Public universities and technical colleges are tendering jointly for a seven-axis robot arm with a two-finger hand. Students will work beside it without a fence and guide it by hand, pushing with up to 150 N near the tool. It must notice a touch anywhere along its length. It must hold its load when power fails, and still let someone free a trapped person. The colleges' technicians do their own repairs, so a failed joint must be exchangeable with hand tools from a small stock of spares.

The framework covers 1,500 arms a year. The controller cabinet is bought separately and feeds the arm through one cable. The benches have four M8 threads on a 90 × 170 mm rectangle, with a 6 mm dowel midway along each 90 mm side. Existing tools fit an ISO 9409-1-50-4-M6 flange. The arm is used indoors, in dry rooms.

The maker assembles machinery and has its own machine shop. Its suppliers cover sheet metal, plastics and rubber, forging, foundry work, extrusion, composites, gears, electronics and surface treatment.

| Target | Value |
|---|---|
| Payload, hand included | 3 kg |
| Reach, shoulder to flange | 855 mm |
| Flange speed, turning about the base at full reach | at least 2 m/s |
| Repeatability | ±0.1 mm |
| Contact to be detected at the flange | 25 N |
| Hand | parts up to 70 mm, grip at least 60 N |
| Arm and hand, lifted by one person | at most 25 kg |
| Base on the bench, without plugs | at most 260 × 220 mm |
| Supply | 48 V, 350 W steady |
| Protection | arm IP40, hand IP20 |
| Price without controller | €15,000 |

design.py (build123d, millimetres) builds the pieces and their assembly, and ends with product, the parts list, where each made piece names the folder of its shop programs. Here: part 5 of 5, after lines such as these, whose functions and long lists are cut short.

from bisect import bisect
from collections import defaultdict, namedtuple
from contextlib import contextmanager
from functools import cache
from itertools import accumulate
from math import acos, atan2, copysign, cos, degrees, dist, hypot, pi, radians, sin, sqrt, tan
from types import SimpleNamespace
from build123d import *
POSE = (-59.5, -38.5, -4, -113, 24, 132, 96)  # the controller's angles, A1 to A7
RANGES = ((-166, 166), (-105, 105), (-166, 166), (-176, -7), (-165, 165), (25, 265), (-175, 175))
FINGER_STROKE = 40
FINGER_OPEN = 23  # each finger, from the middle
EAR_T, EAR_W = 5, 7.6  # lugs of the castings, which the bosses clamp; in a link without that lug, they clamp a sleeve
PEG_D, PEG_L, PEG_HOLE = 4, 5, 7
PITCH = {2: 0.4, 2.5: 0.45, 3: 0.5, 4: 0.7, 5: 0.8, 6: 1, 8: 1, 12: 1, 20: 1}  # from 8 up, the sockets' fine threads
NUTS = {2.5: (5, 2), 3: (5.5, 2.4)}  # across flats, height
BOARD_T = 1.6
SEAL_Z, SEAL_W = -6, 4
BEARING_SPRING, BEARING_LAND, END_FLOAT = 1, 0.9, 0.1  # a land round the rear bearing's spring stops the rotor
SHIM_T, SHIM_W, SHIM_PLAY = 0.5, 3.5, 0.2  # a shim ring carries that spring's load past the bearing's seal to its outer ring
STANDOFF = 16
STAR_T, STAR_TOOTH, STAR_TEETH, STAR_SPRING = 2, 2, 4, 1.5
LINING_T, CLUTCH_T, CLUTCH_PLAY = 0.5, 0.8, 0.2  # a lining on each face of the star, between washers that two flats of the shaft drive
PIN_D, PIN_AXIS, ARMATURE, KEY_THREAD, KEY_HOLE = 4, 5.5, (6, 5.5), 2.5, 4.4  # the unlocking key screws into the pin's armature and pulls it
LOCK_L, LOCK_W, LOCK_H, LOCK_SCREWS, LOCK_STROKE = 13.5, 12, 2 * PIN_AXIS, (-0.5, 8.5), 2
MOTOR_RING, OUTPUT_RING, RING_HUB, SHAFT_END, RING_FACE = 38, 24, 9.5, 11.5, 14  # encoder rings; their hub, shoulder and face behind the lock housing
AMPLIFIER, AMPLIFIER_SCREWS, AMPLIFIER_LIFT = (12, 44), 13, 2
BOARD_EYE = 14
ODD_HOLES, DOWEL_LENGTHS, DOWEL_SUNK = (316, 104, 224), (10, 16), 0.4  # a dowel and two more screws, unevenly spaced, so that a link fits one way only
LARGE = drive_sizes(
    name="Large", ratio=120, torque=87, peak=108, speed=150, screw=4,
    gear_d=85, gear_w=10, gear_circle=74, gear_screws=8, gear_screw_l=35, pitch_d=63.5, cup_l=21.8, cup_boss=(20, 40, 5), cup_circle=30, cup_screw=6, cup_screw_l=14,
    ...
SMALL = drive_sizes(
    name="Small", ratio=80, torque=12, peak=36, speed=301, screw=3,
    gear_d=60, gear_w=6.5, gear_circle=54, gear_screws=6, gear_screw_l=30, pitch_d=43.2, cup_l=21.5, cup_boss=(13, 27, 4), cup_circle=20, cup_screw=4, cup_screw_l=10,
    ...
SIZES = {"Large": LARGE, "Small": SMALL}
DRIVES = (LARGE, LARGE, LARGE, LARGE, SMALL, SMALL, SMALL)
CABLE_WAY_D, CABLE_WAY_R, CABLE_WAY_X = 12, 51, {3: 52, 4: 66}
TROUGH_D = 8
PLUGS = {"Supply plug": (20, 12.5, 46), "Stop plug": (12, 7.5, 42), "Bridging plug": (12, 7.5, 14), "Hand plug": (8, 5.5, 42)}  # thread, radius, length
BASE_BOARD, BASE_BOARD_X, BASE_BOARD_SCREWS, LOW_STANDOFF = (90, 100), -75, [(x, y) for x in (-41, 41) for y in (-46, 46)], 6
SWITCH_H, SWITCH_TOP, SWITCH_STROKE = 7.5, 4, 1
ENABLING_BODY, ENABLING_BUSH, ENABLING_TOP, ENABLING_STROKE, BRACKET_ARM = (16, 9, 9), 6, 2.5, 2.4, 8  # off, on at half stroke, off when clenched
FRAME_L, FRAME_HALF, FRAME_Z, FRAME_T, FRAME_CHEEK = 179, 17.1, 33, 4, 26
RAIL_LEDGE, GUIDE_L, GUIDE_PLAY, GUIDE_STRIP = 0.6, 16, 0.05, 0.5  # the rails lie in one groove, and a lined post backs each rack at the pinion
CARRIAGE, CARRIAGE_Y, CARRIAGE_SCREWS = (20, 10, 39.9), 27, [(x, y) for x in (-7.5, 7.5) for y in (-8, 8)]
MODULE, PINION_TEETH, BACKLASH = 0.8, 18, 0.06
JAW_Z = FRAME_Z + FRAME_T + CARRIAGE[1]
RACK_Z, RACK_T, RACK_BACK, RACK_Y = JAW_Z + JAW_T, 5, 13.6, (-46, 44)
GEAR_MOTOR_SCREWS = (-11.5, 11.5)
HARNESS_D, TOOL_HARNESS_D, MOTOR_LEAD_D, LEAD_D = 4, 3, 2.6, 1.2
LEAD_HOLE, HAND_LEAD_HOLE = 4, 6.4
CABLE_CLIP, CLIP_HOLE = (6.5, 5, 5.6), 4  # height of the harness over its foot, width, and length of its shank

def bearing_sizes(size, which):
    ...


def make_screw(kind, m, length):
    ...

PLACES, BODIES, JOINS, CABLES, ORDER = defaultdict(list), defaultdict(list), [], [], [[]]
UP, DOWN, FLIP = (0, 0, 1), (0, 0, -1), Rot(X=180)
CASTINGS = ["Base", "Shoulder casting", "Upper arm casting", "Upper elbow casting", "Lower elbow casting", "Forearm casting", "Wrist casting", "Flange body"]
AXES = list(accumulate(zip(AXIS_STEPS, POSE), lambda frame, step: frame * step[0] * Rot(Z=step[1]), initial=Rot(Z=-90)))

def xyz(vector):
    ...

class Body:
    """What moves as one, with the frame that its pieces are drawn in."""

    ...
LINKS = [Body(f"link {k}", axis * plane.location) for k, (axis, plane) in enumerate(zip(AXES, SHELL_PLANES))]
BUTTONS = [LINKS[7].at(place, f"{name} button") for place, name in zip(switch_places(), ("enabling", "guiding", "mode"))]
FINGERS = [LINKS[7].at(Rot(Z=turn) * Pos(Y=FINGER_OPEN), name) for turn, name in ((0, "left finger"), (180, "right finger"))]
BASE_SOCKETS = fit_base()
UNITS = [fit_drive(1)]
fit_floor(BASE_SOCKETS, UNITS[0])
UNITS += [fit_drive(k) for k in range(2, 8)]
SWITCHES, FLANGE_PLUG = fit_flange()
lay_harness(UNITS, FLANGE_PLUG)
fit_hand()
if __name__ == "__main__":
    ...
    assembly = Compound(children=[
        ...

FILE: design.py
        *[at * make_screw("Button", 3, 8) for at in PLACES["Button screw M3x8"]],  # Button screw M3x8
        *[at * make_screw("Button", 3, 10) for at in PLACES["Button screw M3x10"]],  # Button screw M3x10
        *[at * make_screw("Button", 6, 16) for at in PLACES["Button screw M6x16"]],  # Button screw M6x16
        *[at * make_screw("Cap", 2, 8) for at in PLACES["Cap screw M2x8"]],  # Cap screw M2x8
        *[at * make_screw("Cap", 2.5, 6) for at in PLACES["Cap screw M2.5x6"]],  # Cap screw M2.5x6
        *[at * make_screw("Cap", 2.5, 10) for at in PLACES["Cap screw M2.5x10"]],  # Cap screw M2.5x10
        *[at * make_screw("Cap", 3, 6) for at in PLACES["Cap screw M3x6"]],  # Cap screw M3x6
        *[at * make_screw("Cap", 3, 8) for at in PLACES["Cap screw M3x8"]],  # Cap screw M3x8
        *[at * make_screw("Cap", 3, 10) for at in PLACES["Cap screw M3x10"]],  # Cap screw M3x10
        *[at * make_screw("Cap", 3, 12) for at in PLACES["Cap screw M3x12"]],  # Cap screw M3x12
        *[at * make_screw("Cap", 3, 16) for at in PLACES["Cap screw M3x16"]],  # Cap screw M3x16
        *[at * make_screw("Cap", 3, 20) for at in PLACES["Cap screw M3x20"]],  # Cap screw M3x20
        *[at * make_screw("Cap", 3, 25) for at in PLACES["Cap screw M3x25"]],  # Cap screw M3x25
        *[at * make_screw("Cap", 3, 30) for at in PLACES["Cap screw M3x30"]],  # Cap screw M3x30
        *[at * make_screw("Cap", 3, 35) for at in PLACES["Cap screw M3x35"]],  # Cap screw M3x35
        *[at * make_screw("Cap", 4, 10) for at in PLACES["Cap screw M4x10"]],  # Cap screw M4x10
        *[at * make_screw("Cap", 6, 14) for at in PLACES["Cap screw M6x14"]],  # Cap screw M6x14
        *[at * make_screw("Countersunk", 2.5, 8) for at in PLACES["Countersunk screw M2.5x8"]],  # Countersunk screw M2.5x8
        *[at * make_screw("Countersunk", 3, 6) for at in PLACES["Countersunk screw M3x6"]],  # Countersunk screw M3x6
        *[at * make_screw("Countersunk", 3, 8) for at in PLACES["Countersunk screw M3x8"]],  # Countersunk screw M3x8
        *[at * make_screw("Countersunk", 3, 12) for at in PLACES["Countersunk screw M3x12"]],  # Countersunk screw M3x12
        *[at * make_screw("Countersunk", 3, 16) for at in PLACES["Countersunk screw M3x16"]],  # Countersunk screw M3x16
        *[at * make_screw("Countersunk", 4, 10) for at in PLACES["Countersunk screw M4x10"]],  # Countersunk screw M4x10
        *[at * make_screw("Countersunk", 4, 16) for at in PLACES["Countersunk screw M4x16"]],  # Countersunk screw M4x16
        *[at * make_screw("Countersunk", 4, 20) for at in PLACES["Countersunk screw M4x20"]],  # Countersunk screw M4x20
        *[at * make_screw("Tapping", 2.2, 6) for at in PLACES["Tapping screw 2.2x6"]],  # Tapping screw 2.2x6
        *[at * make_screw("Tapping", 2.2, 16) for at in PLACES["Tapping screw 2.2x16"]],  # Tapping screw 2.2x16
        *[at * make_screw("Tapping", 2.2, 22) for at in PLACES["Tapping screw 2.2x22"]],  # Tapping screw 2.2x22
        *[at * make_screw("Tapping", 2.9, 19) for at in PLACES["Tapping screw 2.9x19"]],  # Tapping screw 2.9x19
    ])

    def made(material, finish, *names):
        return {name: {"folder": name.lower().replace(" ", "_"), "material": material, "finish": finish} for name in names}

    def both(*names):
        return [f"{size} {name}" for size in SIZES for name in names]

    def bought(what, material, finish, grams, *threads):
        return {"bought": what, "material": material, "finish": finish, "grams": grams, **({"threads": list(threads)} if threads else {})}

    def thread(male, m, z0, z1, x=0, y=0):
        return {"male": male, "d": m, "pitch": PITCH.get(m, 1), "from": [x, y, z0], "to": [x, y, z1]}

    def drive_parts(d, gear, motor, grams):
        rollers, balls, tube = (" x ".join(map(str, sizes)) for sizes in (d.cross, bearing_sizes(d.name, "rotor"), bearing_sizes(d.name, "tube")))
        units = [(gear, "steel", "steel", "circular spline", "flexspline", "wave generator"), (motor, "steel", "copper", "stator"), (motor, "steel", "nickel", "rotor"),
                 (f"sealed crossed roller bearing {rollers}", "steel", "steel", "output bearing outer ring", "output bearing inner ring"),
                 (f"sealed deep groove ball bearing {balls}", "steel", "steel", "rotor bearing outer ring", "rotor bearing inner ring"),
                 (f"sealed deep groove ball bearing {tube}", "steel", "steel", "tube bearing outer ring", "tube bearing inner ring"),
                 (f"springless lip seal {d.seal_track} x {d.seal_d} x {SEAL_W}", "rubber NBR", "black rubber", "shaft seal"),
                 (f"wave spring washer {d.bearing_spring[0]:g} x {d.bearing_spring[1]:g}, {d.preload} N at {BEARING_SPRING}", "spring steel", "blackened steel", "bearing spring"),
                 (f"shim ring {d.shim_bore:g} x {d.journal[1]} x {SHIM_T}", "spring steel", "steel", "bearing shim"),
                 (f"wave spring washer for a {d.star_bore} mm shaft, free height 3.2, {d.star_force} N at {STAR_SPRING}", "spring steel", "blackened steel", "star spring"),
                 (f"friction washer of dry brake lining {d.star_bore} x {d.clutch_d:.0f} x {LINING_T}, friction 0.4 on steel", "phenolic laminate", "brown plastic", "clutch lining"),
                 (f"open grommet for a {d.tube[0] + 1} mm hole", "rubber NBR", "black rubber", "harness grommet"),
                 (f"shaft circlip DIN 471 {d.star_bore} x {d.clip[1]}, groove {d.clip[0]} x {d.clip[1] + 0.1:.1f}", "spring steel", "blackened steel", "circlip"),
                 (f"absolute two-track magnetic encoder ring {MOTOR_RING} on a hub of {d.star_bore} bore, 18 bit", "steel", "dark grey plastic", "motor encoder ring"),
                 (f"absolute two-track magnetic encoder ring {OUTPUT_RING} on a press hub for a {d.tube[1]} mm tube, 18 bit", "steel", "dark grey plastic", "output encoder ring")]
        grams = iter(grams)
        return {f"{d.name} {name}": bought(what, material, finish, next(grams)) for what, material, finish, *names in units for name in names}

    def move(seconds, angles=(), opening=None):
        """The controller's angles, or the opening between the fingers."""
        grip = {} if opening is None else {"grip": (opening / 2 - FINGER_OPEN) / RACK_FEED}
        return {"move": {**{axis: angle - drawn for axis, angle, drawn in zip(AXIS_NAMES, angles, POSE)}, **grip}, "seconds": seconds}

    def joint(name, kind, on, body, way=UP, **more):
        return {"name": name, "type": kind, "on": on.name, "moves": body.name, "at": xyz(body.frame.position), "axis": body.way(way), **more}

    AXIS_NAMES = [f"A{k}" for k in range(1, 8)]
    RACK_FEED = radians(MODULE * PINION_TEETH / 2)  # mm a degree
    FINGER_RANGE = [-FINGER_OPEN, FINGER_STROKE - FINGER_OPEN]
    BLACK, STANDARDS = "#1e2026", {"Cap": "ISO4762", "Countersunk": "ISO10642", "Button": "ISO7380", "Tapping": "TAPPING"}
    SOLENOID = f"locking solenoid 48 V, 1 W holding after a 50 ms pulse of 0.5 A, 96 ohm, with return spring of 0.7 to 0.9 N and hardened {PIN_D} mm bolt, stroke {LOCK_STROKE}"
    GUIDE = "miniature linear guide, size 9, long carriage, 18.6 N m, rail cut to 79"
    GEAR_MOTOR, SWITCH = "bevel and planetary gear motor 48 V 0.5 A with encoder, back-drivable, 1.1 N m, 70 rpm", "miniature push switch M5 with return spring, 30 V 0.1 A"
    ENABLING = "three-position enabling switch IEC 60947-5-8, off-on-off, two channels, with return spring, 30 V 0.1 A"

    product = {
        "name": "Seven-axis collaborative robot arm with two-finger hand",
        "yearly": 1500,
        "pieces": {
            **made("PC-ABS", f"{BLACK} plastic", "Front cover", "Collar", "Shoulder front shell", "Shoulder back shell", "Elbow drum shell", "Elbow column shell", "Elbow outer shell", "Elbow neck shell",
                   "Forearm front shell", "Forearm back shell", "Forearm cover", "Wrist inner shell", "Wrist outer shell", "Wrist cap", "Keypad bezel",
                   "Grip upper half", "Grip lower half", "Hand case front", "Hand case back"),
            **made("PC", "#e6def2 plastic", "Status light"),
            **made("silicone", "dark grey rubber", "Key mat"),
            **made("TPU", f"{BLACK} plastic", "Elbow cap", "Side button", "Top button"),
            **made("TPU", "black rubber", "Fingertip"),
            **made("aluminium A356", f"{BLACK} paint", "Base"),
            **made("aluminium A356", "cast aluminium", *CASTINGS[1:7]),
            **made("aluminium 6061-T6", "aluminium", *both("motor housing", "gear housing", "lock housing", "outer clamp", "inner clamp", "cable tube"),
                   "Wrist ring", "Flange body", "Flange sleeve", "Tool flange", "Grip bracket", "Hand adapter", "Hand frame", "Jaw", "Finger"),
            **made("aluminium 7075-T6", "aluminium", *both("output hub")),
            **made("stainless spring steel 301", "steel", *both("clutch washer")),
            **made("alloy steel 42CrMo4", "steel", *both("torque ring", "rotor shaft")),
            **made("steel C45", "steel", *both("lock star"), "Rack", "Pinion"),
            **made("aluminium 5052-H32", "aluminium", "Floor plate"),
            **made("FR4", "green", *both("drive board"), "Amplifier board", "Base board", "Keypad board", "Flange board", "Hand board"),
            **drive_parts(LARGE, "strain wave reducer, high-torque cup set with pin holes, size 25, 120 to 1, 87 N m", "frameless torque motor 70 x 18, 48 V 8.2 A, 1.25 N m, 3600 rpm",
                          (210, 84, 126, 273, 112, 157, 113, 17, 9, 5, 2, 4, 2, 1.6, 1.5, 0.3, 0.9, 2.7, 12, 3)),
            **drive_parts(SMALL, "strain wave reducer, cup set with pin holes, size 17, 80 to 1, 22 N m", "frameless torque motor 50 x 8, 48 V 3 A, 0.25 N m, 6000 rpm",
                          (70, 33, 47, 75, 35, 88, 66, 12, 6, 1.5, 0.5, 2, 1, 1.2, 0.5, 0.2, 0.3, 1.1, 16, 4)),
            **{name: {"bought": f"{STANDARDS[name.split()[0]]} {name.split()[-1]}", "finish": "blackened steel"} for name in PLACES if name.split()[0] in STANDARDS},
            "Set screw": {"bought": "ISO4026 M3x4"},
            "Dowel": {"bought": "ISO2338 6x12"},
            "Lock solenoid": bought(SOLENOID, "steel", "zinc steel", 11),
            "Lock pin": bought(SOLENOID, "steel", "steel", 1.6),
            "Encoder head": bought("two-track magnetic encoder read head 3.3 V, SPI", "plastic", "black plastic", 0.1),
            "Strain gauge": bought("foil shear strain gauge, two grids at 45 degrees, half bridge, 350 ohm", "plastic", "orange plastic", 0.01),
            "Spacer": bought(f"spacer sleeve 4 x 2.2 x {AMPLIFIER_LIFT}", "brass", "brass", 0.15),
            "Boss sleeve": bought(f"spacer sleeve 7 x 3.2 x {EAR_T}", "aluminium", "aluminium", 0.4),
            "Rack dowel": {"bought": "ISO2338 2.5x10"},
            "Guide strip": bought(f"self-adhesive plain bearing tape {RACK_T} x {GUIDE_STRIP}, cut to {GUIDE_L}", "plastic", "white plastic", 0.05),
            **{f"Nut M{m}": {"bought": f"ISO4032 M{m}"} for m in NUTS},
            **{f"Spring pin {d.screw}x{length}": bought(f"heavy spring dowel {d.screw} x {length}", "spring steel", "blackened steel", round(d.screw**2 * length / 270, 1)) for d in SIZES.values() for length in d.pin_l},
            **{f"Pull dowel {d.dowel}x{length}": bought(f"hardened pull dowel DIN 7979 {d.dowel} x {length}", "steel", "steel", round(d.dowel**2 * length / 190, 1)) for d in SIZES.values() for length in DOWEL_LENGTHS},
            "Key plug": bought(f"pierceable membrane plug for a {KEY_HOLE} mm hole", "rubber EPDM", "black rubber", 0.03),
            "Lead grommet": bought(f"sleeve grommet for a {LEAD_HOLE} mm hole", "silicone", "black rubber", 0.1),
            "Cable bush": bought(f"slit cable bush for a {CABLE_WAY_D} mm hole", "rubber NBR", "black rubber", 0.4),
            "Lipped bush": bought(f"slit cable bush for a {CABLE_WAY_D} mm hole, 23 long, cut back at both ends", "rubber NBR", "black rubber", 0.6),
            "Trough liner": bought(f"half-round chafe strip {TROUGH_D} x 1, cut to 15", "rubber NBR", "black rubber", 0.2),
            "Cable clip": bought(f"arrowhead stand-off clip for a {HARNESS_D} mm cable and a {CLIP_HOLE} mm hole", "PA6", "white plastic", 0.2),
            "Board grommet": bought(f"open trumpet grommet for a {BOARD_EYE} mm hole in a {BOARD_T} mm panel", "silicone", "black rubber", 0.3),
            "Grip sleeve": bought("insulating sleeve 3 x 0.5", "silicone", "black rubber", 0.2),
            "Hand grommet": bought(f"strain relief grommet for a {HARNESS_D} mm cable", "rubber NBR", "black rubber", 0.3),
            "Peg grommet": bought(f"panel mounting grommet for a {PEG_D} mm peg", "rubber NBR", "black rubber", 0.4),
            "Collar foam": bought("self-adhesive EPDM foam strip 10 x 6", "foam", "black rubber", 3),
            "Long standoff": bought("hexagon standoff M2.5 x 16, male and female", "brass", "brass", 2.7, thread(True, 2.5, 0, -6), thread(False, 2.5, STANDOFF, STANDOFF - 5.3)),
            "Short standoff": bought("hexagon standoff M2.5 x 6, male and female", "brass", "brass", 1, thread(True, 2.5, 0, -4), thread(False, 2.5, LOW_STANDOFF, LOW_STANDOFF - 5.3)),
            "Bus connector": bought("keyed header and plug with clamping hood, 2 poles of 15 A and 4 of 3 A, side entry", "plastic", "black plastic", 1.5),
            "Brake resistor": bought("wire-wound resistor in an aluminium case, 12 ohm, 50 W, 250 W for 5 s", "aluminium", "aluminium", 30),
            "Thermal fuse": bought("thermal fuse in a spring clip, 110 C, 60 V DC 10 A", "plastic", "white plastic", 3),
            "Motor connector": bought("keyed header and plug, 3 poles, 2.5 mm, 8.5 A", "plastic", "black plastic", 0.6),
            "Sensor connector": bought("keyed header and plug, 4 poles, 1.25 mm, 1 A, side entry", "plastic", "white plastic", 0.2),
            "Lead connector": bought("keyed header and plug, 4 poles, 1.25 mm, 1 A", "plastic", "white plastic", 0.2),
            "Lamp": bought("strip of 8 addressable RGB LEDs, 2.5 wide, 5 V 0.12 A, on a three-core lead", "plastic", "white plastic", 0.5),
            "Supply socket": bought("circular panel socket M20, 48 V 16 A and data", "brass", "nickel", 40, thread(True, 20, 0, -8), thread(True, 20, 3, 10)),
            "Safety socket": bought("circular panel socket M12, 4 poles", "brass", "nickel", 14, thread(True, 12, 0, -8), thread(True, 12, 3, 10)),
            "Tool socket": bought("circular panel socket M8, 48 V 3 A and CAN", "brass", "nickel", 6, thread(True, 8, 0, -8), thread(True, 8, 3, 10)),
            **{name: bought(f"circular cable plug M{m}", "brass", "black plastic" if name in ("Stop plug", "Hand plug") else "nickel", round(r * r * length / 100), thread(False, m, 4, 10)) for name, (m, r, length) in PLUGS.items()},
            "Switch": bought(SWITCH, "brass", "nickel", 1.5, thread(True, 5, 0, -2.6)),
            "Switch stem": bought(SWITCH, "brass", "nickel", 0.3),
            "Enabling switch": bought(ENABLING, "plastic", "black plastic", 3, thread(True, ENABLING_BUSH, -2, ENABLING_TOP)),
            "Enabling switch stem": bought(ENABLING, "brass", "nickel", 0.3),
            "Panel nut": bought(f"thin panel nut M{ENABLING_BUSH}", "brass", "nickel", 0.4, thread(False, ENABLING_BUSH, 0, 2)),
            "Rail": bought(GUIDE, "steel", "steel", 30),
            "Carriage": bought(GUIDE, "steel", "steel", 26, *(thread(False, 3, CARRIAGE[1], CARRIAGE[1] - 3, x, y) for x, y in CARRIAGE_SCREWS)),
            "Gear motor": bought(GEAR_MOTOR, "steel", "zinc steel", 120, *(thread(False, 3, 0, -6, 0, y) for y in GEAR_MOTOR_SCREWS)),
            "Gear motor shaft": bought(GEAR_MOTOR, "steel", "steel", 5),
        },
        "bodies": dict(BODIES),
        "joins": JOINS,  # all metric screws and nuts are set with thread locker; cap screws are of class 12.9, countersunk ones of 10.9
        "joints": [
            *(joint(axis, "hinge", LINKS[k], Body(LINKS[k + 1].name, AXES[k + 1]), range=[end - POSE[k] for end in RANGES[k]]) for k, axis in enumerate(AXIS_NAMES)),
            *(joint(unit.rotor.name, "hinge", link, unit.rotor) for link, unit in zip(LINKS, UNITS)),
            # A wave spring squeezes each lined star between its keyed washers: it holds the arm, and slips when the pin falls in at speed.
            *(joint(unit.star.name, "hinge", unit.rotor, unit.star, holds_by=unit.clutch) for unit in UNITS),
            # The pins are drawn pulled back; without current their springs push them between the teeth of the stars.
            # Pins and buttons are held by the coil or the spring inside their bought unit, not by friction
            *(joint(unit.pin.name, "slide", link, unit.pin, DOWN, range=[0, LOCK_STROKE], holds_by=unit.lock) for link, unit in zip(LINKS, UNITS)),
            *(joint(button.name, "slide", LINKS[7], button, DOWN, range=[0, stroke], holds_by=switch) for button, switch, stroke in zip(BUTTONS, SWITCHES, (ENABLING_STROKE, SWITCH_STROKE, SWITCH_STROKE))),
            joint("grip", "hinge", LINKS[7], LINKS[7].at(Pos(Z=FRAME_Z), "pinion"), range=[end / RACK_FEED for end in FINGER_RANGE]),
            *(joint(finger.name, "slide", LINKS[7], finger.at(Pos(0, CARRIAGE_Y, JAW_Z - 4)), (0, 1, 0), range=FINGER_RANGE) for finger in FINGERS),
        ],
        "stops": [{"joint": finger.name, "at": at, "between": between} for k, finger in enumerate(FINGERS, 1)
                  for at, between in zip(FINGER_RANGE, ([f"Fingertip-{k}", f"Fingertip-{3 - k}"], [f"Carriage-{k}", "Hand frame-1"]))],
        "couples": [
            *({"follows": unit.rotor.name, "drive": axis, "ratio": -d.ratio * round(Vector(unit.rotor.way(UP)).dot(frame.z_axis.direction)), "between": unit.gear, "unit": True}
              for axis, d, unit, frame in zip(AXIS_NAMES, DRIVES, UNITS, AXES[1:])),
            *({"follows": finger.name, "drive": "grip", "ratio": RACK_FEED, "between": [f"Rack-{k}", "Pinion-1"]} for k, finger in enumerate(FINGERS, 1)),
        ],
        # Peak torque is what 8.5 A gives in the large motors and 7.7 A in the small ones, through gears of 70% efficiency.
        "drives": [*({"joint": axis, "by": unit.motor, "rated": d.torque, "peak": d.peak, "speed": d.speed, "brake": True} for axis, d, unit in zip(AXIS_NAMES, DRIVES, UNITS)),
                   {"joint": "grip", "by": ["Gear motor-1", "Gear motor shaft-1"], "rated": 1.1, "peak": 2.1, "speed": 400}],  # it grips by current; without it the fingers are pushed open by hand
        "tools": [{"on": "Tool flange-1", "at": xyz(LINKS[7].frame.position), "payload_kg": 3}],
        # Supply: 48 V from the controller, 7.3 A steady and 12.5 A for seconds. The controller plans the axes' speeds so that their sum stays within that.
        # Rails of the base board, from drive board to drive board with the CAN pair: drives, 48 V, fuse 10 A; locks, 48 V, 0.15 A and 0.65 A while one pulls in, fuse 1 A;
        # logic and tool, 48 V, 0.3 A and 1 A at most, fuse 2 A, which a stop leaves on.
        # The harness is loose ETFE cores in a braid, two of AWG 18 for 14 A and four of AWG 26 for 3 A; behind A7, four of AWG 24.
        # 5 V, 0.6 A and 3.3 V, 0.25 A: a converter and a regulator on each drive board, and on the base, flange and hand boards; each second safety controller has a regulator of its own.
        # Motors A1 to A7: three-phase bridge on the axis's drive board, orange lead. Lock solenoids: low-side switch on that board, twin lead; they pull in one after another, and hold at a fifth of the duty.
        # Braking: from 53 V on, the base board's chopper puts the brake resistor on the drives' rail, 234 W, white leads. The thermal fuse on its back is in series with it.
        # Both safety controllers read the chopper back, and drop the relays if it stays on for a second or the fuse has opened.
        # Encoders: two read heads under each drive board. Torque gauges: three cores each to the amplifier board; blue lead through the tube to the drive board, which nulls the bridge.
        # Stop button and enabling input: safety sockets, two channels each, yellow leads to the base board. When either channel opens, the motors brake under control;
        # half a second later two force-guided relays in series cut the drives and the locks, and the pins fall in. Each relay has a safety controller of its own, which holds it only by
        # a train of pulses, reads both relays back and watches the other controller. The relays close again only when both have seen the reset.
        # Lamps: base board, three cores each. Keypad: blue lead to the board of A7.
        # Grip: each channel of the enabling switch, yellow lead, has a controller and a transceiver of its own on the flange board, and sends counted, checked messages to its
        # safety controller in the base. In hand guiding that one drops its relay when they end. The two buttons: twin leads to the flange board.
        # Tool socket: flange board, from the logic rail by a 1 A fuse and a cut-off switch, with a CAN pair of its own. A stop halts the fingers; the hand keeps its count and its grip, and opens on command.
        # For a tool that must be dead in a stop, either controller of the flange board opens the cut-off. Gear motor: bridge on the hand board, twin lead; its encoder: blue lead.
        # Leads are threaded with bare crimp contacts, which then click into their plugs.
        "cables": CABLES,
        "order": ORDER[0],
        "show": [move(1.4, (-75, 22, 10, -135, -9, 156, 0), 80), move(0.5, opening=30), move(1.1, (-5, -25, 35, -100, 40, 95, 70)),
                 move(1.3, (95, 22, -10, -135, 9, 156, -70)), move(0.5, opening=80), move(1.5, POSE, 2 * FINGER_OPEN)],
        "stands": False,
        "mounted": ["Base-1"],  # by four M8 screws of the table
        "spec": {"grams": 18530, "volts": 48, "watts": 350, "ip": 40, "mates": [["Tool flange-1", "PCD 50"]]},
    }
